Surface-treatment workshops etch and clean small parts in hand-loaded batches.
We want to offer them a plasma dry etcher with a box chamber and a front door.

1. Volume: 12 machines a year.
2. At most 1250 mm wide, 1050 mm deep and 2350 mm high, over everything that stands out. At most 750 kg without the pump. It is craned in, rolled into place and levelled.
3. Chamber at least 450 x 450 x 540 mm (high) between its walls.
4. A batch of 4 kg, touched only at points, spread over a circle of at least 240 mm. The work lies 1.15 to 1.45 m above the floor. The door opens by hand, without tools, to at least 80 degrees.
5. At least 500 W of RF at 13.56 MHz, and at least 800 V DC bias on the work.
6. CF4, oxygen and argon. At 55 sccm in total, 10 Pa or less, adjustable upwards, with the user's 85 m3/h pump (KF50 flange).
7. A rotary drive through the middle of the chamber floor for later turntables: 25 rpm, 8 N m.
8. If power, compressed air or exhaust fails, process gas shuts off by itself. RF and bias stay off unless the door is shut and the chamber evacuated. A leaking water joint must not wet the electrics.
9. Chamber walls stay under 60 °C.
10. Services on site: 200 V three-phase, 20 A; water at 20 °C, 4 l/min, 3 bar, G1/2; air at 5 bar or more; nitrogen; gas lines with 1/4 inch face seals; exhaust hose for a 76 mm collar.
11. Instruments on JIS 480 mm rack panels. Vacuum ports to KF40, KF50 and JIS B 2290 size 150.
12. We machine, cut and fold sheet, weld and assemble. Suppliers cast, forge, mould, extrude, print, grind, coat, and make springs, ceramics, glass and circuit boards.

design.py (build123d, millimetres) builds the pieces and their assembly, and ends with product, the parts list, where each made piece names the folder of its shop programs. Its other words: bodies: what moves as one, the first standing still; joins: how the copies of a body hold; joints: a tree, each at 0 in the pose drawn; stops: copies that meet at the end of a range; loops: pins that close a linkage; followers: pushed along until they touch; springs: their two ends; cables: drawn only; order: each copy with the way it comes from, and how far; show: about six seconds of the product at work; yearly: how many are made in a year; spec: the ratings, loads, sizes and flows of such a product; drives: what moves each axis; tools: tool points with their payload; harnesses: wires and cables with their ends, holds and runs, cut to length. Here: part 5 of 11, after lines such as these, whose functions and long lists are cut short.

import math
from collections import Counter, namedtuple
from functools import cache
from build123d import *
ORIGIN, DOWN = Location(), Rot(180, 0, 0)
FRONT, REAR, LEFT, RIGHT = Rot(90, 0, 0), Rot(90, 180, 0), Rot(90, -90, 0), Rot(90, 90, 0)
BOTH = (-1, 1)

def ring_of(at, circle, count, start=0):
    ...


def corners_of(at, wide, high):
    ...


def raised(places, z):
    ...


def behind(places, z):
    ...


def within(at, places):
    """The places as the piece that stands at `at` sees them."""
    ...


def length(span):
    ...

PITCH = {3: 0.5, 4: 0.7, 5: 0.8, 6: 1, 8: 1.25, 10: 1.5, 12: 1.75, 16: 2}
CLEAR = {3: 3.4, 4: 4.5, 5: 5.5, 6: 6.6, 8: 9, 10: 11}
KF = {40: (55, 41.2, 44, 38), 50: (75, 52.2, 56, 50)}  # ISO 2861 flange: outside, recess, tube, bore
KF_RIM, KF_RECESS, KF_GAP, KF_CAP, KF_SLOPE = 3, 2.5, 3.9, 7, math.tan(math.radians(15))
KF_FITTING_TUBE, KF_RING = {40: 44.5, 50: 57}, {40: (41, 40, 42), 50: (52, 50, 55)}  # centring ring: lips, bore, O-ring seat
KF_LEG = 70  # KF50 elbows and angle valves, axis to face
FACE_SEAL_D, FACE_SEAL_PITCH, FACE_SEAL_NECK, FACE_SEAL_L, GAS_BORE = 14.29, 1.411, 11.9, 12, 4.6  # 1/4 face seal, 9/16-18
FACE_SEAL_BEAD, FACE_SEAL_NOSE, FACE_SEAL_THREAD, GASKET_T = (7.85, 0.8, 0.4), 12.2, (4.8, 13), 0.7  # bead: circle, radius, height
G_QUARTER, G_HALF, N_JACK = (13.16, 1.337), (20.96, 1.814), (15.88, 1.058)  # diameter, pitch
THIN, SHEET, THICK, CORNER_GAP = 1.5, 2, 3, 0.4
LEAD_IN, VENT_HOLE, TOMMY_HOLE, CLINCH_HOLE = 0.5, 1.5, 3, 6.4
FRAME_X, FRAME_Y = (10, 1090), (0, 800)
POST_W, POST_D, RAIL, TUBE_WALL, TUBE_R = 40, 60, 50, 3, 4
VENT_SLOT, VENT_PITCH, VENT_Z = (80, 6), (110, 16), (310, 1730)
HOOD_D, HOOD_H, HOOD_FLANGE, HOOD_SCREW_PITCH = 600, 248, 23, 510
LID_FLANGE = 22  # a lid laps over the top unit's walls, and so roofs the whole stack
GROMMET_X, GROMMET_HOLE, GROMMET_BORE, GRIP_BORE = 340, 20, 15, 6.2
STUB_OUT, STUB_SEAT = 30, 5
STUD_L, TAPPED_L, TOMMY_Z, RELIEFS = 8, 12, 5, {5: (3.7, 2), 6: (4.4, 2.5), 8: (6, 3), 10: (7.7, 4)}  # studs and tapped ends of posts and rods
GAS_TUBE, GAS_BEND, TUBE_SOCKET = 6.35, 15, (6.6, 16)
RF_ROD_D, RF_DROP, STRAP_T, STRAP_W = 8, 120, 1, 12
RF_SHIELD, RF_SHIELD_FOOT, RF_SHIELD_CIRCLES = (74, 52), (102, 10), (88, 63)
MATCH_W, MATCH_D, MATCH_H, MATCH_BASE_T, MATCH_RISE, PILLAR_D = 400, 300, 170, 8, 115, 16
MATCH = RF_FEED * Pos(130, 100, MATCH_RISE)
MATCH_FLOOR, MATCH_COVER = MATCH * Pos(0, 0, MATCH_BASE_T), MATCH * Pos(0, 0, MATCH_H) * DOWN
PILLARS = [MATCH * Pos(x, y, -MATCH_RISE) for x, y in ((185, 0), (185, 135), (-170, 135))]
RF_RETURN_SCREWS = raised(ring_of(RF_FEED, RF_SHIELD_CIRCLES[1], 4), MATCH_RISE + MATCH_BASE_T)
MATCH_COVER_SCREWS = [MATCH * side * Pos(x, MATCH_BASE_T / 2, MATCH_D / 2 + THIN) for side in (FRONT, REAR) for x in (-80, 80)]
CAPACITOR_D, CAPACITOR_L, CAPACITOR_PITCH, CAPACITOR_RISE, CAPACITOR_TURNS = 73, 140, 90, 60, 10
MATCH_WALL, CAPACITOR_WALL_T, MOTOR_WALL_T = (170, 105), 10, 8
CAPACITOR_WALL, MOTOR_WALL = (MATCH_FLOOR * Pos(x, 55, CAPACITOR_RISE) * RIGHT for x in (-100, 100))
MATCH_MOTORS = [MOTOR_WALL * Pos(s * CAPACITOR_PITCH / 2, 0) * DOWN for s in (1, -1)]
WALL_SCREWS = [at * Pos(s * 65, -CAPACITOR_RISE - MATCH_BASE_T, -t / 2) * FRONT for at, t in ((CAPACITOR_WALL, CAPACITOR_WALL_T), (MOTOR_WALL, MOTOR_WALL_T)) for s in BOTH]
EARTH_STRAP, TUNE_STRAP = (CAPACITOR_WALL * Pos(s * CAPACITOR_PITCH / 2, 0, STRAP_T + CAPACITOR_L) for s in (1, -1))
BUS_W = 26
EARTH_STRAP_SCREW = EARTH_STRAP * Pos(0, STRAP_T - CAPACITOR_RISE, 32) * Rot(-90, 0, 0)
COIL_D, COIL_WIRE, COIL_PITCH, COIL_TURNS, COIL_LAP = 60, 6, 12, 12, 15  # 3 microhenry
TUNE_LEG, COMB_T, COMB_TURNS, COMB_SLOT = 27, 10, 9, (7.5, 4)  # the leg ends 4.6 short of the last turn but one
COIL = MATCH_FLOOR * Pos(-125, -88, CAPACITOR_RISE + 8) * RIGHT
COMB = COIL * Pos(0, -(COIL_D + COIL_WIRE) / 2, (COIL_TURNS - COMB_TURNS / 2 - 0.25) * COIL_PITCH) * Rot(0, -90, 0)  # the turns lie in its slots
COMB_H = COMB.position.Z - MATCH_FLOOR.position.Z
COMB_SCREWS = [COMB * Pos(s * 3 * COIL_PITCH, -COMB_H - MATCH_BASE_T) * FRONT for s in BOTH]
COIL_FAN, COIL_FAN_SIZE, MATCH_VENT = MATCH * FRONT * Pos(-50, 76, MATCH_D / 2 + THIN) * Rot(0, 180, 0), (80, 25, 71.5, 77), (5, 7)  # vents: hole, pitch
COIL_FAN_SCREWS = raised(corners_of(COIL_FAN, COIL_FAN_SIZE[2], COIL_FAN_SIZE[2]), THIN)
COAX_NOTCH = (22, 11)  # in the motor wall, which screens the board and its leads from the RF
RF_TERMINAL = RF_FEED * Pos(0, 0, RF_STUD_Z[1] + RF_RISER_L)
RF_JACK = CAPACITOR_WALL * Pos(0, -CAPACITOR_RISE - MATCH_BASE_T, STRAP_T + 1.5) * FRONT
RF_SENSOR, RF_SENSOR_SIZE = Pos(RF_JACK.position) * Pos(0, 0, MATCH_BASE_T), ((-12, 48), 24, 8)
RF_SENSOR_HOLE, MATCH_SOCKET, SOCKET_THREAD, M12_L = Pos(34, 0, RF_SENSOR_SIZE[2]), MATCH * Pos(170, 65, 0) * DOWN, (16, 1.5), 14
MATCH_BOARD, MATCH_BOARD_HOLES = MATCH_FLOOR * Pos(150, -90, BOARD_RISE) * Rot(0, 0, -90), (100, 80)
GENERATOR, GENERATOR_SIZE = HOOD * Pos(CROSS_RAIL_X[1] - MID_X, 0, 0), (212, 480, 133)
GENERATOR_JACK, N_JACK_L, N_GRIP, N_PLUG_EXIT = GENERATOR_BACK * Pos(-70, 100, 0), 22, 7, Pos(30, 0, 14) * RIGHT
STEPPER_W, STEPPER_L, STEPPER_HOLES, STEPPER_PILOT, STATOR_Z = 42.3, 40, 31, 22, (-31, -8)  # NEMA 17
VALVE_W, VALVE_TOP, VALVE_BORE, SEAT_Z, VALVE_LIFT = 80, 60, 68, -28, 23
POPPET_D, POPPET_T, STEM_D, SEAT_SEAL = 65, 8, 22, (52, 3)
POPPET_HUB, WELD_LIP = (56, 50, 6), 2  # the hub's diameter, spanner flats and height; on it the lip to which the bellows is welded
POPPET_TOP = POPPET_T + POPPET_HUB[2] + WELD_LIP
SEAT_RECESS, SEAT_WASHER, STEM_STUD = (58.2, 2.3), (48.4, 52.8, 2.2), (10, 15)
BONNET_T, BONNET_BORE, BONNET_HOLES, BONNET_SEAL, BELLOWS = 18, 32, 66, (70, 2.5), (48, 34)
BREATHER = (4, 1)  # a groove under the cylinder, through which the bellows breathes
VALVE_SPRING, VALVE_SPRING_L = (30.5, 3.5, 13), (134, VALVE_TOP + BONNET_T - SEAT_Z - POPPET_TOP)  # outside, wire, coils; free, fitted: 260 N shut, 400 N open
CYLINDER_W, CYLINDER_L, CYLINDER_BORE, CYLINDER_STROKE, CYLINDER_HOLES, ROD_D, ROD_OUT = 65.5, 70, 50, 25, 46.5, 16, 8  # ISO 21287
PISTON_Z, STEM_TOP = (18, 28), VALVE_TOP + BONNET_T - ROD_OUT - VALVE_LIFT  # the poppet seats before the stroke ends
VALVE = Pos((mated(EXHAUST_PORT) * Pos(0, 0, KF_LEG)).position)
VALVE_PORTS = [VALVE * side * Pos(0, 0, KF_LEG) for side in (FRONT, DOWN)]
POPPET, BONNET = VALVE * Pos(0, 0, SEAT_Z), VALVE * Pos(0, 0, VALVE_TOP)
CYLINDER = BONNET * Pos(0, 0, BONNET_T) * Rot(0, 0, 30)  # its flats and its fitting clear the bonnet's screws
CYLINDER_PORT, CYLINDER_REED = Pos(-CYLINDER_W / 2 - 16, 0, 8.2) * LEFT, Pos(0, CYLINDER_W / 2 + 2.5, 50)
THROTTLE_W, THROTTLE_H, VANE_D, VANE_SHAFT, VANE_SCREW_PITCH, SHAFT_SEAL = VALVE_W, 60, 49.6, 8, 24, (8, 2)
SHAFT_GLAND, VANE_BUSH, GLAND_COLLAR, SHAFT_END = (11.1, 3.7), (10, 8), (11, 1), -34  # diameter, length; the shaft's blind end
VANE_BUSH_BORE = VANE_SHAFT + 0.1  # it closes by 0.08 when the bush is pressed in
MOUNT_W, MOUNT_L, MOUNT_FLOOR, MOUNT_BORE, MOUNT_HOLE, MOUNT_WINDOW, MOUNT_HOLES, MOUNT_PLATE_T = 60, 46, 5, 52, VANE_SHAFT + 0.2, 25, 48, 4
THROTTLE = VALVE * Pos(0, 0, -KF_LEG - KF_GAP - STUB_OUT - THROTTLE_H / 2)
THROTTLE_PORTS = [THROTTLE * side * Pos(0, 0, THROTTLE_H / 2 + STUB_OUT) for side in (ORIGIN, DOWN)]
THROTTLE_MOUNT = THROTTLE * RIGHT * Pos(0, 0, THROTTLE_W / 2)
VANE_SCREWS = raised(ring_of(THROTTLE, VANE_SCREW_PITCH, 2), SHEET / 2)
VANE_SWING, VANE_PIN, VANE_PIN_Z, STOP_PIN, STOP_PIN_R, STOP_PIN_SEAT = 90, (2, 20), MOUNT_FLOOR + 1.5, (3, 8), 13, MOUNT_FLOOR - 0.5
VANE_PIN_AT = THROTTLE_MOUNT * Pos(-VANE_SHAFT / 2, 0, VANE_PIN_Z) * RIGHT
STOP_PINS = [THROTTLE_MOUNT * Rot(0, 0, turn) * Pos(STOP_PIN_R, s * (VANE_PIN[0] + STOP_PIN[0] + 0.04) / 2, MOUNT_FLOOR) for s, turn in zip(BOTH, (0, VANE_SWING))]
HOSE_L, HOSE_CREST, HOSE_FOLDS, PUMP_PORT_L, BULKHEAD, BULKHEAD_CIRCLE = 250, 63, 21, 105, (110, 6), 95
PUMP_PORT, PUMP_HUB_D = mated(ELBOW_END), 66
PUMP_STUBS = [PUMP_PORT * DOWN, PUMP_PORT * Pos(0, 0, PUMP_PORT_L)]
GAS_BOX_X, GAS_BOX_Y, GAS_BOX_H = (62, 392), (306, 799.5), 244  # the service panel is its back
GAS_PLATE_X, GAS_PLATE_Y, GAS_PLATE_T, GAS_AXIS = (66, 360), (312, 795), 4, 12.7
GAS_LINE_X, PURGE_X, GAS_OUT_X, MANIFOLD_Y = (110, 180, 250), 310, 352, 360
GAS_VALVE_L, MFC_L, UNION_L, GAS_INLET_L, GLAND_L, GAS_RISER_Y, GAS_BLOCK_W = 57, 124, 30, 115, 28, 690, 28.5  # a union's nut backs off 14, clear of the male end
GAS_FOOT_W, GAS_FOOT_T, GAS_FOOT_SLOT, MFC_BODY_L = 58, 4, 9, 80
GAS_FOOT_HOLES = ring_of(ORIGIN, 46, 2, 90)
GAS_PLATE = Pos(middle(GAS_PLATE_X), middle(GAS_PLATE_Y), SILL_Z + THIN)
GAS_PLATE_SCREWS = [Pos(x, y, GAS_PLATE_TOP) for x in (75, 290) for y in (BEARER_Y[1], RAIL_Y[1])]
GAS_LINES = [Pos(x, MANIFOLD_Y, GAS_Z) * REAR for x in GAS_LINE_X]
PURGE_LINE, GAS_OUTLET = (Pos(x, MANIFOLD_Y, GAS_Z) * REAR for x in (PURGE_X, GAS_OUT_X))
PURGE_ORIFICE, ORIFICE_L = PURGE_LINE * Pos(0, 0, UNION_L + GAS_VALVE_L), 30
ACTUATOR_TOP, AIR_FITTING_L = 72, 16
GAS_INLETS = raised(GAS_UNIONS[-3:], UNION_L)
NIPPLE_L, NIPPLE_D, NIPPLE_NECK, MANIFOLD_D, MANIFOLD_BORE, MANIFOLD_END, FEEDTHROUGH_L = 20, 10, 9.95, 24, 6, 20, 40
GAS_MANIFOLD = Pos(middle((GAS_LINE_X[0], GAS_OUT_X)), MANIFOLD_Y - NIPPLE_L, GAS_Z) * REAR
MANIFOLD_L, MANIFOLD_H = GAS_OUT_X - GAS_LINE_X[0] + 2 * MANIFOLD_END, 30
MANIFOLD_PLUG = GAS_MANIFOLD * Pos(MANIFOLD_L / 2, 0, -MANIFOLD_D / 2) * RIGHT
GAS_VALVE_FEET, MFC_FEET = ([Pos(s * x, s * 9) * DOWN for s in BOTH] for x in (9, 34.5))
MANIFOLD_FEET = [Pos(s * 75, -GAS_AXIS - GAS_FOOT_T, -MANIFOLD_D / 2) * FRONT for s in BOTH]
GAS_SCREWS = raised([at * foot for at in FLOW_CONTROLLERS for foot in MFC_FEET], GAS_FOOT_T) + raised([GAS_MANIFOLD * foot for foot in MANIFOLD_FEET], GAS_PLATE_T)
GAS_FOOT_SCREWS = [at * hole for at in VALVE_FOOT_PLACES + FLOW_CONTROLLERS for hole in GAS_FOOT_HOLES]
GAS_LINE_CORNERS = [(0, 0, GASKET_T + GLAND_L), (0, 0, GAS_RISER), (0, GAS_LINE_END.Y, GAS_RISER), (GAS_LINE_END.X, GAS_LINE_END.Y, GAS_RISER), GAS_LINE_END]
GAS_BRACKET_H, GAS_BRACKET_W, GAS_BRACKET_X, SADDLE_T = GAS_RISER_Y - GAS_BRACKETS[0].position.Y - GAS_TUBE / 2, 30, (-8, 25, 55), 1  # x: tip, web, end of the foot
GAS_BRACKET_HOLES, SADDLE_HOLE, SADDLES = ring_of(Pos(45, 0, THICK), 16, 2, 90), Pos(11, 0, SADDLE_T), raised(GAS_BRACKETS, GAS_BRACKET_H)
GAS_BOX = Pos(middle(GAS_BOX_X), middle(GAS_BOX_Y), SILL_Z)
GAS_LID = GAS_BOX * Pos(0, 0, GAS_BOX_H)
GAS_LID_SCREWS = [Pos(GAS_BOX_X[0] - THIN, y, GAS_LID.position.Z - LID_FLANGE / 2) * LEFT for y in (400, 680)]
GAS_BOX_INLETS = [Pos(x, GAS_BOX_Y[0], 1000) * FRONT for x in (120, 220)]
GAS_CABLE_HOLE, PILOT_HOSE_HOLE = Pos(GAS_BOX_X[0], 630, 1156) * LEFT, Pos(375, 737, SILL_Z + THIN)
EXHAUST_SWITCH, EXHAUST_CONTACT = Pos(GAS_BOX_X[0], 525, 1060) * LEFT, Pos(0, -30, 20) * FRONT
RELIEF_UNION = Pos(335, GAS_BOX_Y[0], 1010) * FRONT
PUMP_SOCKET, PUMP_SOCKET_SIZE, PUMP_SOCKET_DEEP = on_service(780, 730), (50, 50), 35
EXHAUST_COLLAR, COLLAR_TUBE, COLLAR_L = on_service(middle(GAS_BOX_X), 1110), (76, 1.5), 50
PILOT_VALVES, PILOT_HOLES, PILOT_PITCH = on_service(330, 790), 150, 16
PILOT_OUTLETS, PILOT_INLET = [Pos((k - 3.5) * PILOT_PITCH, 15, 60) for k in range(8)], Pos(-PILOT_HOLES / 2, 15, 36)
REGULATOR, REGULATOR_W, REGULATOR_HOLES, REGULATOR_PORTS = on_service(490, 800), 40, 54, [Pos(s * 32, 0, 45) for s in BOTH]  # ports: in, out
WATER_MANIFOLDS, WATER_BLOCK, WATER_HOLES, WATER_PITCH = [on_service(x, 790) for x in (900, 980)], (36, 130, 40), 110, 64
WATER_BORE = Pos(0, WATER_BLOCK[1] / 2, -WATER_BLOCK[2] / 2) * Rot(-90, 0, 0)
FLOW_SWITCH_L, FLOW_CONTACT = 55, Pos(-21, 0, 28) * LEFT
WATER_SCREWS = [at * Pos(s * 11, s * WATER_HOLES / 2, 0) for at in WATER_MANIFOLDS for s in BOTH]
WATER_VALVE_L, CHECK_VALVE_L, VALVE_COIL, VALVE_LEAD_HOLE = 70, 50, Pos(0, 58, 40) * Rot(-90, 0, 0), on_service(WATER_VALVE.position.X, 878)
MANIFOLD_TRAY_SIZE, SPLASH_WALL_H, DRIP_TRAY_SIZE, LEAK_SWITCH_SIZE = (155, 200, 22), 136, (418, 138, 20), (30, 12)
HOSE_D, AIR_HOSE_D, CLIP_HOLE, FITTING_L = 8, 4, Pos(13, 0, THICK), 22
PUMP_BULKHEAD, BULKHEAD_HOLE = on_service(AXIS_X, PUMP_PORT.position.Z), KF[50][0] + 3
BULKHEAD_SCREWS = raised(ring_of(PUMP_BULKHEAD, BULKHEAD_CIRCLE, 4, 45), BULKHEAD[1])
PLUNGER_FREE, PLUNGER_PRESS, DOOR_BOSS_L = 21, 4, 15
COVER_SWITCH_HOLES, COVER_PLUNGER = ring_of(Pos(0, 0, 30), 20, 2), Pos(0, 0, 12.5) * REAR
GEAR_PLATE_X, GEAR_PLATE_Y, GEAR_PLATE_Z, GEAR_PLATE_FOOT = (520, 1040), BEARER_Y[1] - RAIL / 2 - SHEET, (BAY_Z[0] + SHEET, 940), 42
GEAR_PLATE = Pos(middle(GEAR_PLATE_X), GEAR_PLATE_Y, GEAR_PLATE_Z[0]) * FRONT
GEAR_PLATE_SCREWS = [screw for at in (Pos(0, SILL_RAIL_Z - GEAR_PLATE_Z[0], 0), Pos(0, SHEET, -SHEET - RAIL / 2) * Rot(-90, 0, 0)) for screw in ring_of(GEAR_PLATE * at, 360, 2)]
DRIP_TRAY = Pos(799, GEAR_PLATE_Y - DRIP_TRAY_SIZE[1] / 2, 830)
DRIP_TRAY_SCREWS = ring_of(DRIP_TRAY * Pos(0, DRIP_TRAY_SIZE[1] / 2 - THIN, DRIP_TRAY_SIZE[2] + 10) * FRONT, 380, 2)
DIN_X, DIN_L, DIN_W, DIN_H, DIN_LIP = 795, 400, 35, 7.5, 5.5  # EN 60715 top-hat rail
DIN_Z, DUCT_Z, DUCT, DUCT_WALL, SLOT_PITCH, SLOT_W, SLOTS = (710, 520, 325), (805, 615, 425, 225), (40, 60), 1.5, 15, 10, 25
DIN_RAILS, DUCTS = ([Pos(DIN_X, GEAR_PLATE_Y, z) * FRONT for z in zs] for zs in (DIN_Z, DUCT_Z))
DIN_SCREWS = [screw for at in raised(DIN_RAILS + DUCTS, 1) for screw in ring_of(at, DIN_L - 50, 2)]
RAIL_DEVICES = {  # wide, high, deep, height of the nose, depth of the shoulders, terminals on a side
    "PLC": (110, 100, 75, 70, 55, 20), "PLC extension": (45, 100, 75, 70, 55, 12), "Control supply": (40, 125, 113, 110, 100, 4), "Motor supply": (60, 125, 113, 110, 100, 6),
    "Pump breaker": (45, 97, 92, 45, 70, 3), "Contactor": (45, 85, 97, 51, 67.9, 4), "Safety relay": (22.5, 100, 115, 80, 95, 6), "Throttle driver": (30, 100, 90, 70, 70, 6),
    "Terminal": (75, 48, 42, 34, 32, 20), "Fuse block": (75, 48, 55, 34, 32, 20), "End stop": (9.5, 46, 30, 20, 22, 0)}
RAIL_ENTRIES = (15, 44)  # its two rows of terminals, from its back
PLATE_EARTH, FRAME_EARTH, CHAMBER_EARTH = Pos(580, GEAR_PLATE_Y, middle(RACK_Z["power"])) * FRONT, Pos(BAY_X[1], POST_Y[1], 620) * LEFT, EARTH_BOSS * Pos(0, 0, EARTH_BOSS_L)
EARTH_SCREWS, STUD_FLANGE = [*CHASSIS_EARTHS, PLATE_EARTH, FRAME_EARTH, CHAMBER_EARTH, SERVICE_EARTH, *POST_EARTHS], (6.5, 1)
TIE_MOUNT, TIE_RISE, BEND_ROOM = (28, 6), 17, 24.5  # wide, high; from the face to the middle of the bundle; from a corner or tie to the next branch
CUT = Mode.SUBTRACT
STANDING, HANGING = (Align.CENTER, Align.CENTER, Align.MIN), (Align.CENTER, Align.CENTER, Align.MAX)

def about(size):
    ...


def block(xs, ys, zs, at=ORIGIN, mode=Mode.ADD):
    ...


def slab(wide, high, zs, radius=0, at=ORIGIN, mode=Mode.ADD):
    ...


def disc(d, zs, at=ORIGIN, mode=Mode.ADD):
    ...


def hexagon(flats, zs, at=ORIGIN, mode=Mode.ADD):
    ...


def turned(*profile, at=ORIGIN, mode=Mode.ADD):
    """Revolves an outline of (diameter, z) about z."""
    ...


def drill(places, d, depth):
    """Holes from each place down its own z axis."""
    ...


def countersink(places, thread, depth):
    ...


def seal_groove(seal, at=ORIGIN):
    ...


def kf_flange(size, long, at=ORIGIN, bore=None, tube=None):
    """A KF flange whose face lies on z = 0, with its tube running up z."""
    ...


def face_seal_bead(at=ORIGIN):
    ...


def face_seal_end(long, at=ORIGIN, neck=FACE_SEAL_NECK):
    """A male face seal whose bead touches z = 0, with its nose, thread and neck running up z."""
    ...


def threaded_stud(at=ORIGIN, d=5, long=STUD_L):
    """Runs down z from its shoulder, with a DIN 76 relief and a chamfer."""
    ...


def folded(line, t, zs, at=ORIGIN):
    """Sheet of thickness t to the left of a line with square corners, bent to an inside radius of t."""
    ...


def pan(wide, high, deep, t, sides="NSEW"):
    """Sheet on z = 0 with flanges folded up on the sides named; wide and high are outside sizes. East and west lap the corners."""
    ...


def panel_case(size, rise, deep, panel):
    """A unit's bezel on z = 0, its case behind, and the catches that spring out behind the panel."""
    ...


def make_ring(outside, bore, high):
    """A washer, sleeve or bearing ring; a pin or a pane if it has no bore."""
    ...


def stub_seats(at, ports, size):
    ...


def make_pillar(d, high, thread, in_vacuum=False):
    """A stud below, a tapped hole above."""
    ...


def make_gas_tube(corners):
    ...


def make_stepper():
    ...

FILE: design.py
# ======== Main valve, throttle and pump line ========
def make_valve_body():
    with BuildPart() as body:
        slab(VALVE_W, VALVE_W, (STUB_OUT - KF_LEG, VALVE_TOP))
        disc(VALVE_BORE, (SEAT_Z, VALVE_TOP), mode=CUT)
        stub_seats(VALVE, VALVE_PORTS, 50)
        drill(within(VALVE, VALVE_PORTS[:1]), KF[50][3], KF_LEG)
        drill(corners_of(Pos(0, 0, VALVE_TOP), BONNET_HOLES, BONNET_HOLES), 6, 14)
    return body.part


def make_poppet():
    top, (recess, floor), (hub, flats, high) = STEM_TOP - SEAT_Z, SEAT_RECESS, POPPET_HUB
    with BuildPart() as poppet:
        turned((0, floor), (recess, floor), (recess, 0), (POPPET_D, 0), (POPPET_D, POPPET_T - 1), (POPPET_D - 2, POPPET_T), (BELLOWS[0], POPPET_T), (BELLOWS[0], POPPET_TOP),
               (STEM_D, POPPET_TOP), (STEM_D, top), (0, top))
        with BuildSketch(Plane.XY.offset(POPPET_T)):
            Circle(hub / 2)
            Rectangle(flats, POPPET_D, mode=Mode.INTERSECT)
        extrude(amount=high)
        threaded_stud(Pos(0, 0, top) * DOWN, *STEM_STUD)
        drill([Pos(0, 0, floor) * DOWN], 4, STUD_L)
    return poppet.part


def make_seat_washer():
    """Its coned edge makes a dovetail of the poppet's recess, which keeps the O-ring when the valve lifts."""
    root, rim, t = SEAT_WASHER
    with BuildPart() as washer:
        turned((CLEAR[4], 0), (root, 0), (rim, t), (CLEAR[4], t))
    return washer.part


def make_valve_bellows():
    """Edge-welded from BELLOWS_FOLDS pairs of diaphragms, BELLOWS_PLY thick, and welded vacuum-tight to the poppet's lip and to the bonnet."""
    return make_ring(*BELLOWS, VALVE_TOP - SEAT_Z - POPPET_TOP)


def make_valve_spring():
    outside, wire, _ = VALVE_SPRING
    return make_ring(outside, outside - 2 * wire, VALVE_SPRING_L[1])


def make_bonnet():
    with BuildPart() as bonnet:
        slab(VALVE_W, VALVE_W, (0, BONNET_T))
        disc(BONNET_BORE, (0, BONNET_T), mode=CUT)
        seal_groove(BONNET_SEAL, DOWN)
        drill(corners_of(DOWN, BONNET_HOLES, BONNET_HOLES), CLEAR[6], BONNET_T)
        drill(within(BONNET, corners_of(CYLINDER, CYLINDER_HOLES, CYLINDER_HOLES)), 6, TAPPED_L)
        slab(BREATHER[0], VALVE_W, (BONNET_T - BREATHER[1], BONNET_T), mode=CUT)
    return bonnet.part


def make_valve_cylinder():
    top = PISTON_Z[1] + VALVE_LIFT
    with BuildPart() as case:
        slab(CYLINDER_W, CYLINDER_W, (0, CYLINDER_L), 6.5)
        disc(ROD_D + 0.1, (0, CYLINDER_L), mode=CUT)
        disc(CYLINDER_BORE, (top - length(PISTON_Z) - CYLINDER_STROKE, top), mode=CUT)
        disc(3, (top, CYLINDER_L), Pos(ROD_D, 0), CUT)  # the idle side breathes here
        drill(corners_of(DOWN, CYLINDER_HOLES, CYLINDER_HOLES), 6.8, CYLINDER_L)
        disc(11, (-16, 0), CYLINDER_PORT)  # air fitting
        slab(6, 5, (-26, 0), at=CYLINDER_REED)
    return case.part


def make_valve_piston():
    """The rod is tightened onto the stem by the flats on its tail, against a spanner on the poppet's hub."""
    end, tail, (under, over) = -ROD_OUT - VALVE_LIFT, CYLINDER_L + ROD_OUT + CYLINDER_STROKE - VALVE_LIFT, PISTON_Z
    with BuildPart() as piston:
        disc(ROD_D, (end, tail))
        disc(CYLINDER_BORE - 0.1, (under, over))
        disc(STEM_STUD[0], (end, end + STEM_STUD[1] + 1), mode=CUT)
        for s in BOTH:
            block((s * 6.5, s * ROD_D), about(ROD_D), (tail - 6, tail), mode=CUT)
    return piston.part


def make_throttle_body():
    face = THROTTLE.inverse() * THROTTLE_MOUNT
    with BuildPart() as body:
        slab(THROTTLE_W, THROTTLE_W, about(THROTTLE_H))
        disc(KF[50][3], about(THROTTLE_H), mode=CUT)
        stub_seats(THROTTLE, THROTTLE_PORTS, 50)
        drill([face], VANE_BUSH[0], THROTTLE_W / 2 - SHAFT_END)
        drill([face], *SHAFT_GLAND)
        drill(corners_of(face, MOUNT_HOLES, MOUNT_HOLES), 4, 8)
    return body.part


def make_vane_bush(collar=False):
    """The blind one lies between its floor and the vane, the other is kept by its collar."""
    d, bore, long, (rim, t) = VANE_BUSH[0] + 0.08, VANE_BUSH_BORE, VANE_BUSH[1], GLAND_COLLAR
    top = [(rim, long), (rim, long + t), (bore, long + t)] if collar else [(bore, long)]
    with BuildPart() as bush:
        turned((bore, 0), (d - 0.4, 0), (d, LEAD_IN), (d, long), *top)
    return bush.part


def make_vane_shaft():
    at = THROTTLE * RIGHT
    with BuildPart() as shaft:
        disc(VANE_SHAFT - 0.05, (SHAFT_END + 0.5, THROTTLE_W / 2 + 20))
        chamfer(shaft.edges().filter_by(GeomType.CIRCLE), LEAD_IN)
        block(about(VANE_SHAFT), (-SHEET / 2, VANE_SHAFT), about(KF[50][3]), mode=CUT)
        drill(within(at, VANE_SCREWS), 3, VANE_SHAFT)
        drill(within(at, [VANE_PIN_AT * DOWN]), VANE_PIN[0], VANE_SHAFT)
    return shaft.part


def make_vane():
    with BuildPart() as vane:
        disc(VANE_D, about(SHEET))
        drill(within(THROTTLE, VANE_SCREWS), CLEAR[3], SHEET)
    return vane.part


def make_throttle_mount():
    with BuildPart() as mount:
        slab(MOUNT_W, MOUNT_W, (0, MOUNT_L))
        disc(MOUNT_BORE, (MOUNT_FLOOR, MOUNT_L), mode=CUT)
        disc(MOUNT_HOLE, (0, MOUNT_FLOOR), mode=CUT)
        drill(within(THROTTLE_MOUNT, STOP_PINS), STOP_PIN[0], MOUNT_FLOOR)
        disc(MOUNT_WINDOW, about(MOUNT_W), Pos(0, 0, MOUNT_L / 2) * RIGHT, CUT)  # reach to the coupling's screws
        drill(corners_of(DOWN, MOUNT_HOLES, MOUNT_HOLES), CLEAR[4], MOUNT_L)
    return mount.part


def stepper_seat(at, t):
    drill([at * DOWN], STEPPER_PILOT + 0.2, t)
    drill(corners_of(at * DOWN, STEPPER_HOLES, STEPPER_HOLES), CLEAR[3], t)


def make_throttle_plate():
    with BuildPart() as plate:
        slab(MOUNT_W, MOUNT_W, (0, MOUNT_PLATE_T), 2)
        stepper_seat(ORIGIN, MOUNT_PLATE_T)
        drill(corners_of(DOWN, MOUNT_HOLES, MOUNT_HOLES), CLEAR[4], MOUNT_PLATE_T)
    return plate.part


def make_pump_hose():
    bore, cuff = KF[50][3], KF_RIM + 14
    wave = [(HOSE_CREST if k % 2 else bore + 0.8, cuff + k * (HOSE_L / 2 - cuff) / HOSE_FOLDS) for k in range(2 * HOSE_FOLDS + 1)]
    with BuildPart() as hose:
        for at in (ORIGIN, Pos(0, 0, HOSE_L) * DOWN):
            kf_flange(50, cuff + 0.5, at, tube=KF_FITTING_TUBE[50])
        turned(*wave, *[(d - 0.8, z) for d, z in wave[::-1]])
    return hose.part


def make_pump_elbow():
    legs, tube, bore = (ORIGIN, Rot(0, -90, 0)), KF_FITTING_TUBE[50], KF[50][3]
    with BuildPart() as elbow:
        Sphere(tube / 2)
        for leg in legs:
            kf_flange(50, KF_LEG, leg * Pos(0, 0, -KF_LEG), tube=tube)
        Sphere(bore / 2, mode=CUT)
        drill(legs, bore, tube / 2 + 1)
    return elbow.part


def make_pump_port():
    """The hub between two stubs, with its flange on the service panel."""
    seat = (PUMP_PORT.inverse() * PUMP_BULKHEAD).position.Z
    with BuildPart() as hub:
        disc(PUMP_HUB_D, (STUB_OUT, PUMP_PORT_L - STUB_OUT))
        disc(BULKHEAD[0], (seat, seat + BULKHEAD[1]))
        disc(KF[50][3], (0, PUMP_PORT_L), mode=CUT)
        stub_seats(PUMP_PORT, PUMP_STUBS, 50)
        drill(within(PUMP_PORT, BULKHEAD_SCREWS), CLEAR[6], BULKHEAD[1])
    return hub.part


# ======== Matching box and generator ========
def make_match_pillar():
    return make_pillar(PILLAR_D, MATCH_RISE, 5)


def make_match_base():
    with BuildPart() as base:
        slab(MATCH_W, MATCH_D, (0, MATCH_BASE_T))
        for places, d in (([RF_TERMINAL], RF_SHIELD[1]), (RF_RETURN_SCREWS + WALL_SCREWS + COMB_SCREWS, CLEAR[4]), (raised(PILLARS, MATCH_RISE + MATCH_BASE_T), CLEAR[5]),
                          ([RF_JACK], N_JACK[0]), ([MATCH_SOCKET], SOCKET_THREAD[0]), ([EARTH_STRAP_SCREW, RF_SENSOR * RF_SENSOR_HOLE], 4), (corners_of(MATCH_BOARD, *MATCH_BOARD_HOLES), CLEAR[4])):
            drill(within(MATCH, places), d, 3 * MATCH_BASE_T)
        drill(within(MATCH, MATCH_COVER_SCREWS), 3, 11)
    return base.part


def make_match_cover():
    with BuildPart() as cover:
        pan(MATCH_W + 2 * THIN + 1, MATCH_D + 2 * THIN, MATCH_H + 4, THIN)
        drill(within(MATCH_COVER, MATCH_COVER_SCREWS), CLEAR[3], THIN)
        drill(within(MATCH_COVER, COIL_FAN_SCREWS), CLEAR[4], THIN)
        hole, pitch = MATCH_VENT  # the air comes in at the coil, and leaves over the capacitors
        drill([at for k in range(5) for at in ring_of(MATCH_COVER.inverse() * COIL_FAN * DOWN, 2 * k * (pitch + 1), max(6 * k, 1))], hole, THIN)
        with Locations((-30, -55)), GridLocations(2 * pitch, 2 * pitch, 10, 8):
            Cylinder(hole / 2, 2 * THIN, mode=CUT)
    return cover.part


def make_capacitor_wall():
    with BuildPart() as wall:
        block(about(MATCH_WALL[0]), (-CAPACITOR_RISE, MATCH_WALL[1] - CAPACITOR_RISE), (-CAPACITOR_WALL_T, 0))
        drill(within(CAPACITOR_WALL, WALL_SCREWS), 4, MATCH_BASE_T + 12)
        drill(ring_of(ORIGIN, CAPACITOR_PITCH, 2), CLEAR[6], CAPACITOR_WALL_T)
        slab(44, 76, (-CAPACITOR_WALL_T, 0), 10, Pos(0, -CAPACITOR_RISE), CUT)  # room to solder the jack's pin
    return wall.part


def make_motor_wall():
    """It parts the box from front to back, up to the cover."""
    centre = MOTOR_WALL.inverse() * MATCH_FLOOR
    with BuildPart() as wall:
        block([centre.position.X + x for x in about(MATCH_D - 1)], (-CAPACITOR_RISE, MATCH_H - MATCH_BASE_T - THIN - LEAD_IN - CAPACITOR_RISE), (-MOTOR_WALL_T, 0))
        fillet(wall.edges().filter_by(Axis.Z).group_by(Axis.Y)[-1], THICK)
        slab(COAX_NOTCH[0], 2 * COAX_NOTCH[1], (-MOTOR_WALL_T, 0), THICK, Pos(0, -CAPACITOR_RISE), CUT)
        drill(within(MOTOR_WALL, WALL_SCREWS), 4, MATCH_BASE_T + 12)
        for at in within(MOTOR_WALL, MATCH_MOTORS):
            stepper_seat(at, MOTOR_WALL_T)
    return wall.part


def make_match_motor():
    with BuildPart() as motor:
        add(make_stepper())
        disc(24, (-STEPPER_L - 28, -STEPPER_L))  # position potentiometer
    return motor.part


def make_coil_comb():
    wide, deep = COMB_SLOT
    with BuildPart() as comb:
        with BuildSketch():
            with Locations((0, (deep - COMB_H) / 2)):
                Rectangle(COMB_TURNS * COIL_PITCH + deep, COMB_H + deep)
            with Locations((0, deep)), GridLocations(COIL_PITCH, 0, COMB_TURNS, 1):
                RectangleRounded(wide, 2 * deep, COIL_WIRE / 2, mode=CUT)
        extrude(amount=COMB_T / 2, both=True)
        drill(within(COMB, COMB_SCREWS), 4, MATCH_BASE_T + 12)
    return comb.part


def make_capacitor():
    d, long = CAPACITOR_D, CAPACITOR_L
    with BuildPart() as capacitor:
        turned((0, 0), (d, 0), (d, 40), (d - 6, 40), (d - 6, 85), (d, 85), (d, 120), (36, 124), (36, long), (12, long), (12, long + 7), (0, long + 7))
        disc(6.1, (long - 20, long + 7), mode=CUT)
        drill([DOWN], 6, 10)
    return capacitor.part


def make_input_strap():
    with BuildPart() as strap:
        slab(CAPACITOR_PITCH + BUS_W, BUS_W, (0, STRAP_T), 3)
        block(about(STRAP_W), (10 - CAPACITOR_RISE, 0), (0, STRAP_T))
        drill(ring_of(DOWN, CAPACITOR_PITCH, 2), CLEAR[6], STRAP_T)
    return strap.part


def make_earth_strap():
    with BuildPart() as strap:
        folded([(-CAPACITOR_RISE, 40), (-CAPACITOR_RISE, 0), (BUS_W / 2, 0)], STRAP_T, about(BUS_W), RIGHT)
        drill([DOWN], 12.5, STRAP_T)
        drill(within(EARTH_STRAP, [EARTH_STRAP_SCREW]), CLEAR[4], STRAP_T)
    return strap.part


def make_tune_strap():
    reach = (TUNE_STRAP.inverse() * COIL).position.X - (COIL_D + COIL_WIRE) / 2
    with BuildPart() as strap:
        folded([(reach, -TUNE_LEG), (reach, 0), (BUS_W / 2, 0)], STRAP_T, about(BUS_W + 6), FRONT)
        drill([DOWN], 12.5, STRAP_T)
    return strap.part


def make_output_strap():
    coil = (RF_TERMINAL.inverse() * COIL).position
    reach = coil.Y - (COIL_D + COIL_WIRE) / 2 - STRAP_T
    with BuildPart() as strap:
        folded([(reach, coil.Z + 10), (reach, 0), (8, 0)], STRAP_T, about(BUS_W), RIGHT)
        drill([DOWN], CLEAR[4], STRAP_T)
    return strap.part


def make_coil():
    lap = COIL_PITCH * COIL_LAP / 360  # each end runs on so far along its strap
    with BuildPart() as coil:
        path = Pos(0, 0, -lap) * Rot(0, 0, 180 - COIL_LAP) * Edge.make_helix(COIL_PITCH, COIL_TURNS * COIL_PITCH + 2 * lap, COIL_D / 2)
        with BuildSketch(Plane(path @ 0, z_dir=Vector(0, 0, 1).cross(path @ 0))):
            Circle(COIL_WIRE / 2)
        sweep(path=path, is_frenet=True)
    return coil.part


def n_jack(at):
    """IEC 61169-16 type N, 5/8-24."""
    disc(N_JACK[0], (0, N_JACK_L), at)
    turned((3, N_JACK_L - 9), (8.1, N_JACK_L - 9), (8.1, N_JACK_L), (3, N_JACK_L), at=at, mode=CUT)


def make_rf_jack():
    with BuildPart() as jack:
        n_jack(ORIGIN)
        disc(N_JACK[0], (1 - MATCH_BASE_T, 0))
        hexagon(19, (0, 4))
        disc(3, (-MATCH_BASE_T - 22, 0))
    return jack.part


def make_n_plug():
    with BuildPart() as plug:
        turned((0, 0), (N_JACK[0], 0), (N_JACK[0], -N_GRIP), (20.5, -N_GRIP), (20.5, 7), (0, 7))
        slab(14, 14, (7, 21), 1)
        disc(8, (-N_PLUG_EXIT.position.X, 0), N_PLUG_EXIT)  # crimp sleeve
    return plug.part


def make_rf_sensor():
    xs, wide, high = RF_SENSOR_SIZE
    with BuildPart() as sensor:
        block(xs, about(wide), (0, high))
        fillet(sensor.edges().filter_by(Axis.Z), 4)
        disc(8, (0, high), mode=CUT)
        drill([RF_SENSOR_HOLE], CLEAR[4], high)
    return sensor.part


def make_generator():
    wide, deep, high = GENERATOR_SIZE
    with BuildPart() as generator:
        slab(wide, deep, (0, high), 3)
        slab(RAIL, HOOD_SCREW_PITCH + 20, (0, SHEET), 3)
        drill(ring_of(DOWN, HOOD_SCREW_PITCH, 2, 90), CLEAR[6], SHEET)
        n_jack(GENERATOR.inverse() * GENERATOR_JACK)
        with Locations(Pos(0, -deep / 2, high / 2) * FRONT), GridLocations(0, 12, 1, 8):
            Box(150, 5, 4, mode=CUT)  # air inlet
    return generator.part


# ======== Gas panel and services ========
def make_gas_box():
    with BuildPart() as box:
        pan(length(GAS_BOX_X), length(GAS_BOX_Y), GAS_BOX_H, THIN, "SEW")
        block(about(2 * THIN), about(length(GAS_BOX_Y)), (GAS_BOX_H - THIN, GAS_BOX_H), Pos(-length(GAS_BOX_X) / 2, 0), CUT)  # room for the lid's bend
        for places, d in ((raised(GAS_PLATE_SCREWS, -GAS_PLATE_T), CLEAR[6]), (raised(GAS_LID_SCREWS, -THIN), CLINCH_HOLE), ([GAS_CABLE_HOLE, PILOT_HOSE_HOLE], GROMMET_HOLE),
                          ([EXHAUST_SWITCH], 14.3), ([RELIEF_UNION], 16.3)):
            drill(within(GAS_BOX, places), d, THIN)
        with BuildSketch(*map(Plane, within(GAS_BOX, GAS_BOX_INLETS))):
            SlotOverall(*VENT_SLOT)
        extrude(amount=-THIN, mode=CUT)
    return box.part


def make_gas_lid():
    """It slides forward off the gas line."""
    half, riser = length(GAS_BOX_X) / 2, GAS_LID.inverse() * Pos(GAS_OUT_X, GAS_BOX_Y[1], GAS_LID.position.Z)
    with BuildPart() as lid:
        folded([(-half, THIN - LID_FLANGE), (-half, 0), (half, 0)], THIN, about(length(GAS_BOX_Y)), FRONT)
        with BuildSketch(Plane(riser)):
            SlotCenterToCenter(2 * (GAS_BOX_Y[1] - GAS_RISER_Y), 8, rotation=90)
        extrude(amount=THIN, mode=CUT)
        drill(within(GAS_LID, GAS_LID_SCREWS), CLEAR[6], THIN)
    return lid.part


def make_exhaust_collar():
    d, wall = COLLAR_TUBE
    return make_ring(d, d - 2 * wall, COLLAR_L)


def make_exhaust_switch():
    """Its diaphragm feels the box's suction through the threaded nipple."""
    with BuildPart() as switch:
        slab(60, 60, (0, 35), 12)
        turned((4, 0), (4, -10), (14, -10), (14, 0))
    return switch.part


def make_gas_plate():
    with BuildPart() as plate:
        slab(length(GAS_PLATE_X), length(GAS_PLATE_Y), (0, GAS_PLATE_T), 4)
        drill(within(GAS_PLATE, GAS_PLATE_SCREWS), CLEAR[6], GAS_PLATE_T)
        drill(within(GAS_PLATE, GAS_FOOT_SCREWS), 4, GAS_FOOT_T + GAS_PLATE_T)
        countersink(within(GAS_PLATE, GAS_SCREWS[-2:]), 4, GAS_PLATE_T)
    return plate.part


def make_gas_foot(long, holes, thread):
    with BuildPart() as foot:
        with BuildSketch():
            RectangleRounded(long, GAS_FOOT_W, THICK)
            with Locations(*GAS_FOOT_HOLES):
                SlotOverall(GAS_FOOT_SLOT, CLEAR[4], rotation=90, mode=CUT)
        extrude(amount=-GAS_FOOT_T)
        countersink(raised(holes, GAS_FOOT_T), thread, GAS_FOOT_T)
    return foot.part


def make_valve_foot():
    return make_gas_foot(GAS_BLOCK_W + 8, GAS_VALVE_FEET, 5)


def make_controller_foot():
    return make_gas_foot(MFC_BODY_L + 4, MFC_FEET, 4)


def make_valve_spacer():
    with BuildPart() as spacer:
        slab(GAS_BLOCK_W, GAS_BLOCK_W, (-THIN, 0), 1)
        drill(behind(GAS_VALVE_FEET, 0), CLEAR[5], THIN)
    return spacer.part


def gas_ends(long, high):
    return [Pos(s * long / 2, 0, high) * Rot(0, -90 * s, 0) for s in BOTH]


def make_gas_valve():
    high = GAS_AXIS - THIN
    with BuildPart() as valve:
        slab(GAS_BLOCK_W, GAS_BLOCK_W, (0, 2 * high))
        disc(GAS_BLOCK_W - 2, (0, 2 * high + 10))  # bonnet nut
        for end in gas_ends(GAS_VALVE_L, high):
            face_seal_end(15, end)
        drill(GAS_VALVE_FEET, 5, 5)
    return valve.part


def make_gas_actuator():
    with BuildPart() as actuator:
        turned((0, 32.4), (18.5, 32.4), (18.5, 38.4), (34, 38.4), (34, ACTUATOR_TOP - 2), (30, ACTUATOR_TOP), (0, ACTUATOR_TOP))
        drill([Pos(0, 0, ACTUATOR_TOP)], 5, 5)
    return actuator.part


def make_air_fitting():
    with BuildPart() as fitting:
        turned((0, -3.5), (5, -3.5), (5, 0), (8, 0), (8, AIR_FITTING_L - 1), (9, AIR_FITTING_L - 1), (9, AIR_FITTING_L), (0, AIR_FITTING_L))
        hexagon(9, (0, 6))
        disc(2.5, (-3.5, AIR_FITTING_L), mode=CUT)
    return fitting.part


def make_purge_orifice():
    with BuildPart() as orifice:
        hexagon(19, (-FACE_SEAL_L, 8))
        disc(12, (8, ORIFICE_L))
        drill([ORIGIN], FACE_SEAL_D, FACE_SEAL_L)
        disc(GAS_BORE, (1, ORIFICE_L), mode=CUT)
        disc(0.3, (0, 1), mode=CUT)
    return orifice.part


def make_flow_controller():
    with BuildPart() as controller:
        slab(MFC_BODY_L, GAS_BLOCK_W, (0, 2 * GAS_AXIS + 4))
        for end in gas_ends(MFC_L, GAS_AXIS):
            face_seal_end(23, end)
        drill(MFC_FEET, 4, 5)
    return controller.part


def make_controller_case():
    with BuildPart() as case:
        slab(78, GAS_BLOCK_W - 1, (2 * GAS_AXIS + 4, 122))
        fillet(case.edges().filter_by(Axis.Y).group_by(Axis.Z)[-1], 4)
        slab(31, 12.5, (122, 128))  # D-sub socket
    return case.part


def make_gas_union():
    with BuildPart() as union:
        disc(9, (0, UNION_L))
        for at in (DOWN, Pos(0, 0, UNION_L)):
            hexagon(19, (-8, FACE_SEAL_L), at)
            disc(FACE_SEAL_D, (0, FACE_SEAL_L), at, CUT)
        disc(GAS_BORE, (0, UNION_L), mode=CUT)
    return union.part

def make_gas_gland():
    with BuildPart() as gland:
        turned((GAS_BORE, FACE_SEAL_BEAD[2]), (FACE_SEAL_NOSE, FACE_SEAL_BEAD[2]), (FACE_SEAL_NOSE, 5), (GAS_TUBE + 2, 5), (GAS_TUBE + 2, 9), (GAS_TUBE, 10), (GAS_TUBE, GLAND_L), (GAS_BORE, GLAND_L))
        face_seal_bead()
    return gland.part


def make_gas_nut():
    with BuildPart() as nut:
        hexagon(19.05, (-12.4, 8.2))
        turned((0, -12.4), (FACE_SEAL_D, -12.4), (FACE_SEAL_D, 5.05), (GAS_TUBE + 2.4, 5.05), (GAS_TUBE + 2.4, 8.2), (0, 8.2), mode=CUT)
        disc(1.6, about(24), Pos(0, 0, 0.5) * FRONT, CUT)  # leak-test holes
    return nut.part


def make_gas_inlet():
    panel, nose, face = FRAME_Y[1] - GAS_INLETS[0].position.Y, GAS_INLET_L - FACE_SEAL_THREAD[0], GAS_INLET_L - FACE_SEAL_BEAD[2]
    with BuildPart() as inlet:
        face_seal_end(panel)
        hexagon(19, (panel - 8, panel))
        turned((0, panel), (FACE_SEAL_D, panel), (FACE_SEAL_D, nose), (FACE_SEAL_NOSE, nose), (FACE_SEAL_NOSE, face), (0, face))
        face_seal_bead(Pos(0, 0, GAS_INLET_L) * DOWN)
        disc(GAS_BORE, (0, GAS_INLET_L), mode=CUT)
    return inlet.part


def make_gas_manifold():
    with BuildPart() as manifold:
        slab(MANIFOLD_L, MANIFOLD_H, (-MANIFOLD_D, 0), at=Pos(0, MANIFOLD_H / 2 - GAS_AXIS - GAS_FOOT_T))
        drill(within(GAS_MANIFOLD, [MANIFOLD_PLUG]), MANIFOLD_BORE, MANIFOLD_L - MANIFOLD_END + 5)
        drill(within(GAS_MANIFOLD, [*GAS_LINES, PURGE_LINE, GAS_OUTLET]), NIPPLE_D, NIPPLE_L + 3)
        drill(within(GAS_MANIFOLD, [*GAS_LINES, PURGE_LINE, GAS_OUTLET]), GAS_BORE, NIPPLE_L + MANIFOLD_D / 2)
        drill(MANIFOLD_FEET, 4, 6)
    return manifold.part


def make_gas_nipple():
    with BuildPart() as nipple:
        face_seal_end(NIPPLE_L + 3, DOWN, NIPPLE_NECK)
    return nipple.part


def make_gas_line():
    return make_gas_tube(GAS_LINE_CORNERS)


def make_gas_bracket():
    (tip, web, end), top = GAS_BRACKET_X, GAS_BRACKET_H - THICK
    with BuildPart() as bracket:
        folded([(tip, top), (web, top), (web, 0), (end, 0)], THICK, about(GAS_BRACKET_W), FRONT)
        drill(GAS_BRACKET_HOLES, CLEAR[4], THICK)
        drill(raised([SADDLE_HOLE], GAS_BRACKET_H), 4, SADDLE_T + THICK)
    return bracket.part


def make_tube_saddle():
    at = Pos(0, 0, GAS_TUBE / 2) * FRONT
    with BuildPart() as saddle:
        disc(GAS_TUBE + 2 * SADDLE_T, about(10), at)
        block((0, GAS_TUBE / 2 + SADDLE_T), about(10), (0, GAS_TUBE / 2))
        block((0, 17), about(10), (0, SADDLE_T))
        disc(GAS_TUBE, about(10), at, CUT)
        block((-GAS_TUBE, GAS_TUBE / 2), about(10), (-SADDLE_T, GAS_TUBE / 2), mode=CUT)
        drill([SADDLE_HOLE], CLEAR[4], SADDLE_T)
    return saddle.part


def make_bore_plug():
    with BuildPart() as plug:
        turned((0, -4), (MANIFOLD_BORE - 0.05, -4), (MANIFOLD_BORE - 0.05, 0), (10, 0), (10, 2), (0, 2))
    return plug.part


def make_water_manifold():
    wide, high, deep = WATER_BLOCK
    with BuildPart() as manifold:
        slab(wide, high, (-deep, 0))
        drill([ORIGIN], G_HALF[0], deep / 2 + 1)
        drill([WATER_BORE], MANIFOLD_BORE, (high + WATER_PITCH) / 2 + 6)
        drill(behind(ring_of(ORIGIN, WATER_PITCH, 2, 90), deep), G_QUARTER[0], deep / 2 + 1)
        drill(within(WATER_MANIFOLDS[0], WATER_SCREWS[:2]), 5, 12)
    return manifold.part


def make_push_fitting():
    with BuildPart() as fitting:
        turned((7, -8), (G_QUARTER[0], -8), (G_QUARTER[0], 0), (16, 0), (16, FITTING_L), (7, FITTING_L))
        hexagon(17, (0, 8))
        disc(7, (0, 8), mode=CUT)
    return fitting.part


def make_flow_switch():
    """The water pushes a sprung magnet along the bore, past the reed contact in the housing at its side."""
    with BuildPart() as switch:
        hexagon(22, (0, FLOW_SWITCH_L), Rot(0, 0, 30))
        disc(G_QUARTER[0], (-8, 0))
        slab(12, 44, (-11, 0), 2, FLOW_CONTACT)
        disc(7, (-8, FLOW_SWITCH_L), mode=CUT)
        drill([Pos(0, 0, FLOW_SWITCH_L)], G_QUARTER[0], 11)
    return switch.part


def make_line_valve(long, coil=False):
    """It screws into a manifold, through the service panel."""
    with BuildPart() as valve:
        turned((0, -12), (G_HALF[0], -12), (G_HALF[0], 0), (26, 0), (26, 6), (0, 6))
        hexagon(27, (6, long))
        if coil:
            disc(30, (-45, 0), VALVE_COIL)
        drill([Pos(0, 0, long)], G_HALF[0], 14)
        disc(12, (-12, long), mode=CUT)
    return valve.part


def make_drip_tray():
    """The corners of both trays are welded shut."""
    wide, deep, high = DRIP_TRAY_SIZE
    with BuildPart() as tray:
        pan(wide, deep, high, THIN)
        for at in within(DRIP_TRAY, DRIP_TRAY_SCREWS):
            slab(25, high, (-THIN, 0), at=at)
        drill(within(DRIP_TRAY, DRIP_TRAY_SCREWS), CLEAR[4], THIN)
    return tray.part


def make_manifold_tray():
    """Its tall side keeps spray off the pump's socket; its tall front takes the jet if a hose comes off a manifold."""
    wide, deep, high = MANIFOLD_TRAY_SIZE
    with BuildPart() as tray:
        pan(wide, deep, high, THIN)
        block((-wide / 2, THIN - wide / 2), about(deep), (high, SPLASH_WALL_H))
        block(about(wide - 2 * (THIN + CORNER_GAP)), (-deep / 2, THIN - deep / 2), (high, SPLASH_WALL_H))
    return tray.part


def make_air_regulator():
    """The knob stands above its body and the filter's bowl below; the gauge looks out through the service panel."""
    half, centre = REGULATOR_W / 2, Pos(0, 0, REGULATOR_W / 2)
    with BuildPart() as regulator:
        slab(REGULATOR_W, REGULATOR_W, (0, REGULATOR_W), 3)
        slab(REGULATOR_HOLES + 14, 16, (0, 10), 3)
        turned((0, half), (28, half), (28, 34), (32, 34), (30, 58), (26, 60), (0, 60), at=centre * FRONT)
        turned((0, -half), (36, -half), (36, -76), (26, -88), (10, -90), (10, -100), (0, -100), at=centre * FRONT)
        turned((0, 0), (28, 0), (28, -12), (25, -12), (25, -11), (0, -11))
        disc(12, about(2 * REGULATOR_PORTS[1].position.X + 14), centre * RIGHT)
        with Locations(*REGULATOR_PORTS):
            Cylinder(5.5, REGULATOR_PORTS[0].position.Z - half, align=HANGING)
        drill(ring_of(DOWN, REGULATOR_HOLES, 2), 5, 10)
    return regulator.part


def make_loop_clip(d):
    at = Pos(0, 0, d / 2 + THIN) * FRONT
    with BuildPart() as clip:
        disc(d + 2 * THIN, about(10), at)
        block((0, 19), about(10), (0, THICK))
        disc(d, about(10), at, CUT)
        drill([CLIP_HOLE], CLEAR[4], THICK)
    return clip.part


def make_bulkhead(thread, flats, bore, out, inward):
    """A cable gland or tube union that passes through the service panel."""
    with BuildPart() as bulkhead:
        turned((0, -inward), (thread, -inward), (thread, 0), (flats - 1, 0), (flats - 1, out - 3), (flats - 6, out), (0, out))
        hexagon(flats, (0, 6))
        disc(bore, (-inward, out), mode=CUT)
    return bulkhead.part


def make_pump_socket():
    with BuildPart() as socket:
        panel_case(PUMP_SOCKET_SIZE, 3, PUMP_SOCKET_DEEP, THICK)
        disc(40, (3, 8))
        with Locations(*ring_of(Pos(0, 0, 8), 25, 4, 45)):
            Box(2.5, 9, 40, mode=CUT)  # for the plug's blades
    return socket.part


def make_pilot_valves():
    with BuildPart() as island:
        slab(PILOT_HOLES + 16, 60, (0, 22), 3)
        with Locations((0, 0, 22)), GridLocations(PILOT_PITCH, 0, len(PILOT_OUTLETS), 1):
            Box(PILOT_PITCH - 1, 70, 30, align=STANDING)
        with Locations(*PILOT_OUTLETS):
            Cylinder(4.5, 8, align=HANGING)
        disc(12, (-14, 0), PILOT_INLET)
        drill(ring_of(DOWN, PILOT_HOLES, 2), 5, 12)
    return island.part


def make_cover_switch():
    with BuildPart() as switch:
        slab(31, 67, (0, 30), 2, Pos(0, -21.5))
        drill(COVER_SWITCH_HOLES, 4.3, 30)
        disc(8.2, (-3, 12), COVER_PLUNGER, CUT)
        drill([Pos(0, -55, 15) * FRONT], 20, 9)  # cable entry
    return switch.part


def make_cover_plunger():
    with BuildPart() as plunger:
        disc(8, (4, PLUNGER_FREE), COVER_PLUNGER)
    return plunger.part


# ======== Electrical plate ========
def make_electrical_plate():
    with BuildPart() as plate:
        folded([(length(GEAR_PLATE_Z), 0), (0, 0), (0, -GEAR_PLATE_FOOT)], SHEET, about(length(GEAR_PLATE_X)), RIGHT)
        drill(within(GEAR_PLATE, GEAR_PLATE_SCREWS), CLEAR[6], SHEET)
        drill(within(GEAR_PLATE, [PLATE_EARTH]), CLEAR[5], SHEET)
        drill(within(GEAR_PLATE, DIN_SCREWS + DRIP_TRAY_SCREWS), 4, 2 * SHEET)
    return plate.part


def make_din_rail():
    with BuildPart() as rail:
        slab(DIN_L, 27, (0, DIN_H))
        slab(DIN_L, DIN_W, (DIN_H - 1, DIN_H))
        slab(DIN_L, 25, (1, DIN_H), mode=CUT)
        drill(within(DIN_RAILS[0], DIN_SCREWS[:2]), CLEAR[4], 1)
    return rail.part


def duct_section(*half):
    """Extrudes an outline along the duct; its points on one side are (from the middle, from the plate)."""
    with BuildSketch(Plane.YZ, mode=Mode.PRIVATE) as section:
        Polygon(*half, *[(-y, z) for y, z in reversed(half)], align=None)
    extrude(section.sketch, DIN_L / 2, both=True)


def make_duct():
    side, high = DUCT[0] / 2, DUCT[1]
    with BuildPart() as duct:
        duct_section((side, 0), (side, high - 3), (side + 0.6, high - 3), (side, high), (side - DUCT_WALL, high), (side - DUCT_WALL, 1))
        with Locations((0, 0, 10)), GridLocations(SLOT_PITCH, 0, SLOTS, 1):
            Box(SLOT_W, 2 * DUCT[0], high, align=STANDING, mode=CUT)
        drill(within(DUCTS[-1], DIN_SCREWS[-2:]), CLEAR[4], 1)
    return duct.part


def make_duct_lid():
    """Its lips catch under the barbs of the duct's fingers."""
    side, high = DUCT[0] / 2, DUCT[1]
    with BuildPart() as lid:
        duct_section((side + 0.7, high), (side + 0.7, high - 3), (side + 0.1, high - 3), (side + 0.7, high - 6), (side + 2, high - 6), (side + 2, high + DUCT_WALL))
    return lid.part


def make_rail_device(name):
    """Its lips reach behind the rail's flanges."""
    wide, high, deep, nose, shoulder, terminals = RAIL_DEVICES[name]
    with BuildPart() as device:
        slab(wide, high, (0, DIN_LIP + shoulder))
        slab(wide, nose, (0, DIN_LIP + deep))
        slab(wide, DIN_W - 3, (0, DIN_LIP), mode=CUT)
        slab(wide, DIN_W + 0.2, (DIN_LIP - 1.2, DIN_LIP), mode=CUT)
        if terminals:
            with Locations(*[(0, 0, z) for z in RAIL_ENTRIES if z < shoulder]), GridLocations(wide / terminals, high, terminals, 2):
                Box(min(0.7 * wide / terminals, 5), 12, 5, mode=CUT)  # wire entries
    return device.part


def make_earth_stud():
    with BuildPart() as pin:
        disc(STUD_FLANGE[0], (0, STUD_FLANGE[1]))
        disc(5, (0, 12))
    return pin.part


def make_tie_mount():
    wide, high = TIE_MOUNT
    with BuildPart() as mount:
        slab(wide, wide, (0, 2), 2)
        slab(14, 10, (2, high))
        slab(6, 10, (2, high - 2), mode=CUT)
    return mount.part


# ======== Parts list: for each piece, the places of its copies and what it is ========
def thread(male, d, zs, at=ORIGIN, pitch=None):
    ends = [[round(v, 3) for v in (at * Pos(0, 0, z)).position] for z in zs]
    return {"male": male, "d": d, "pitch": pitch or PITCH[d], "from": ends[0], "to": ends[1]}


def stud(d, zs, pitch=None):
    return [thread(True, d, zs, pitch=pitch)]
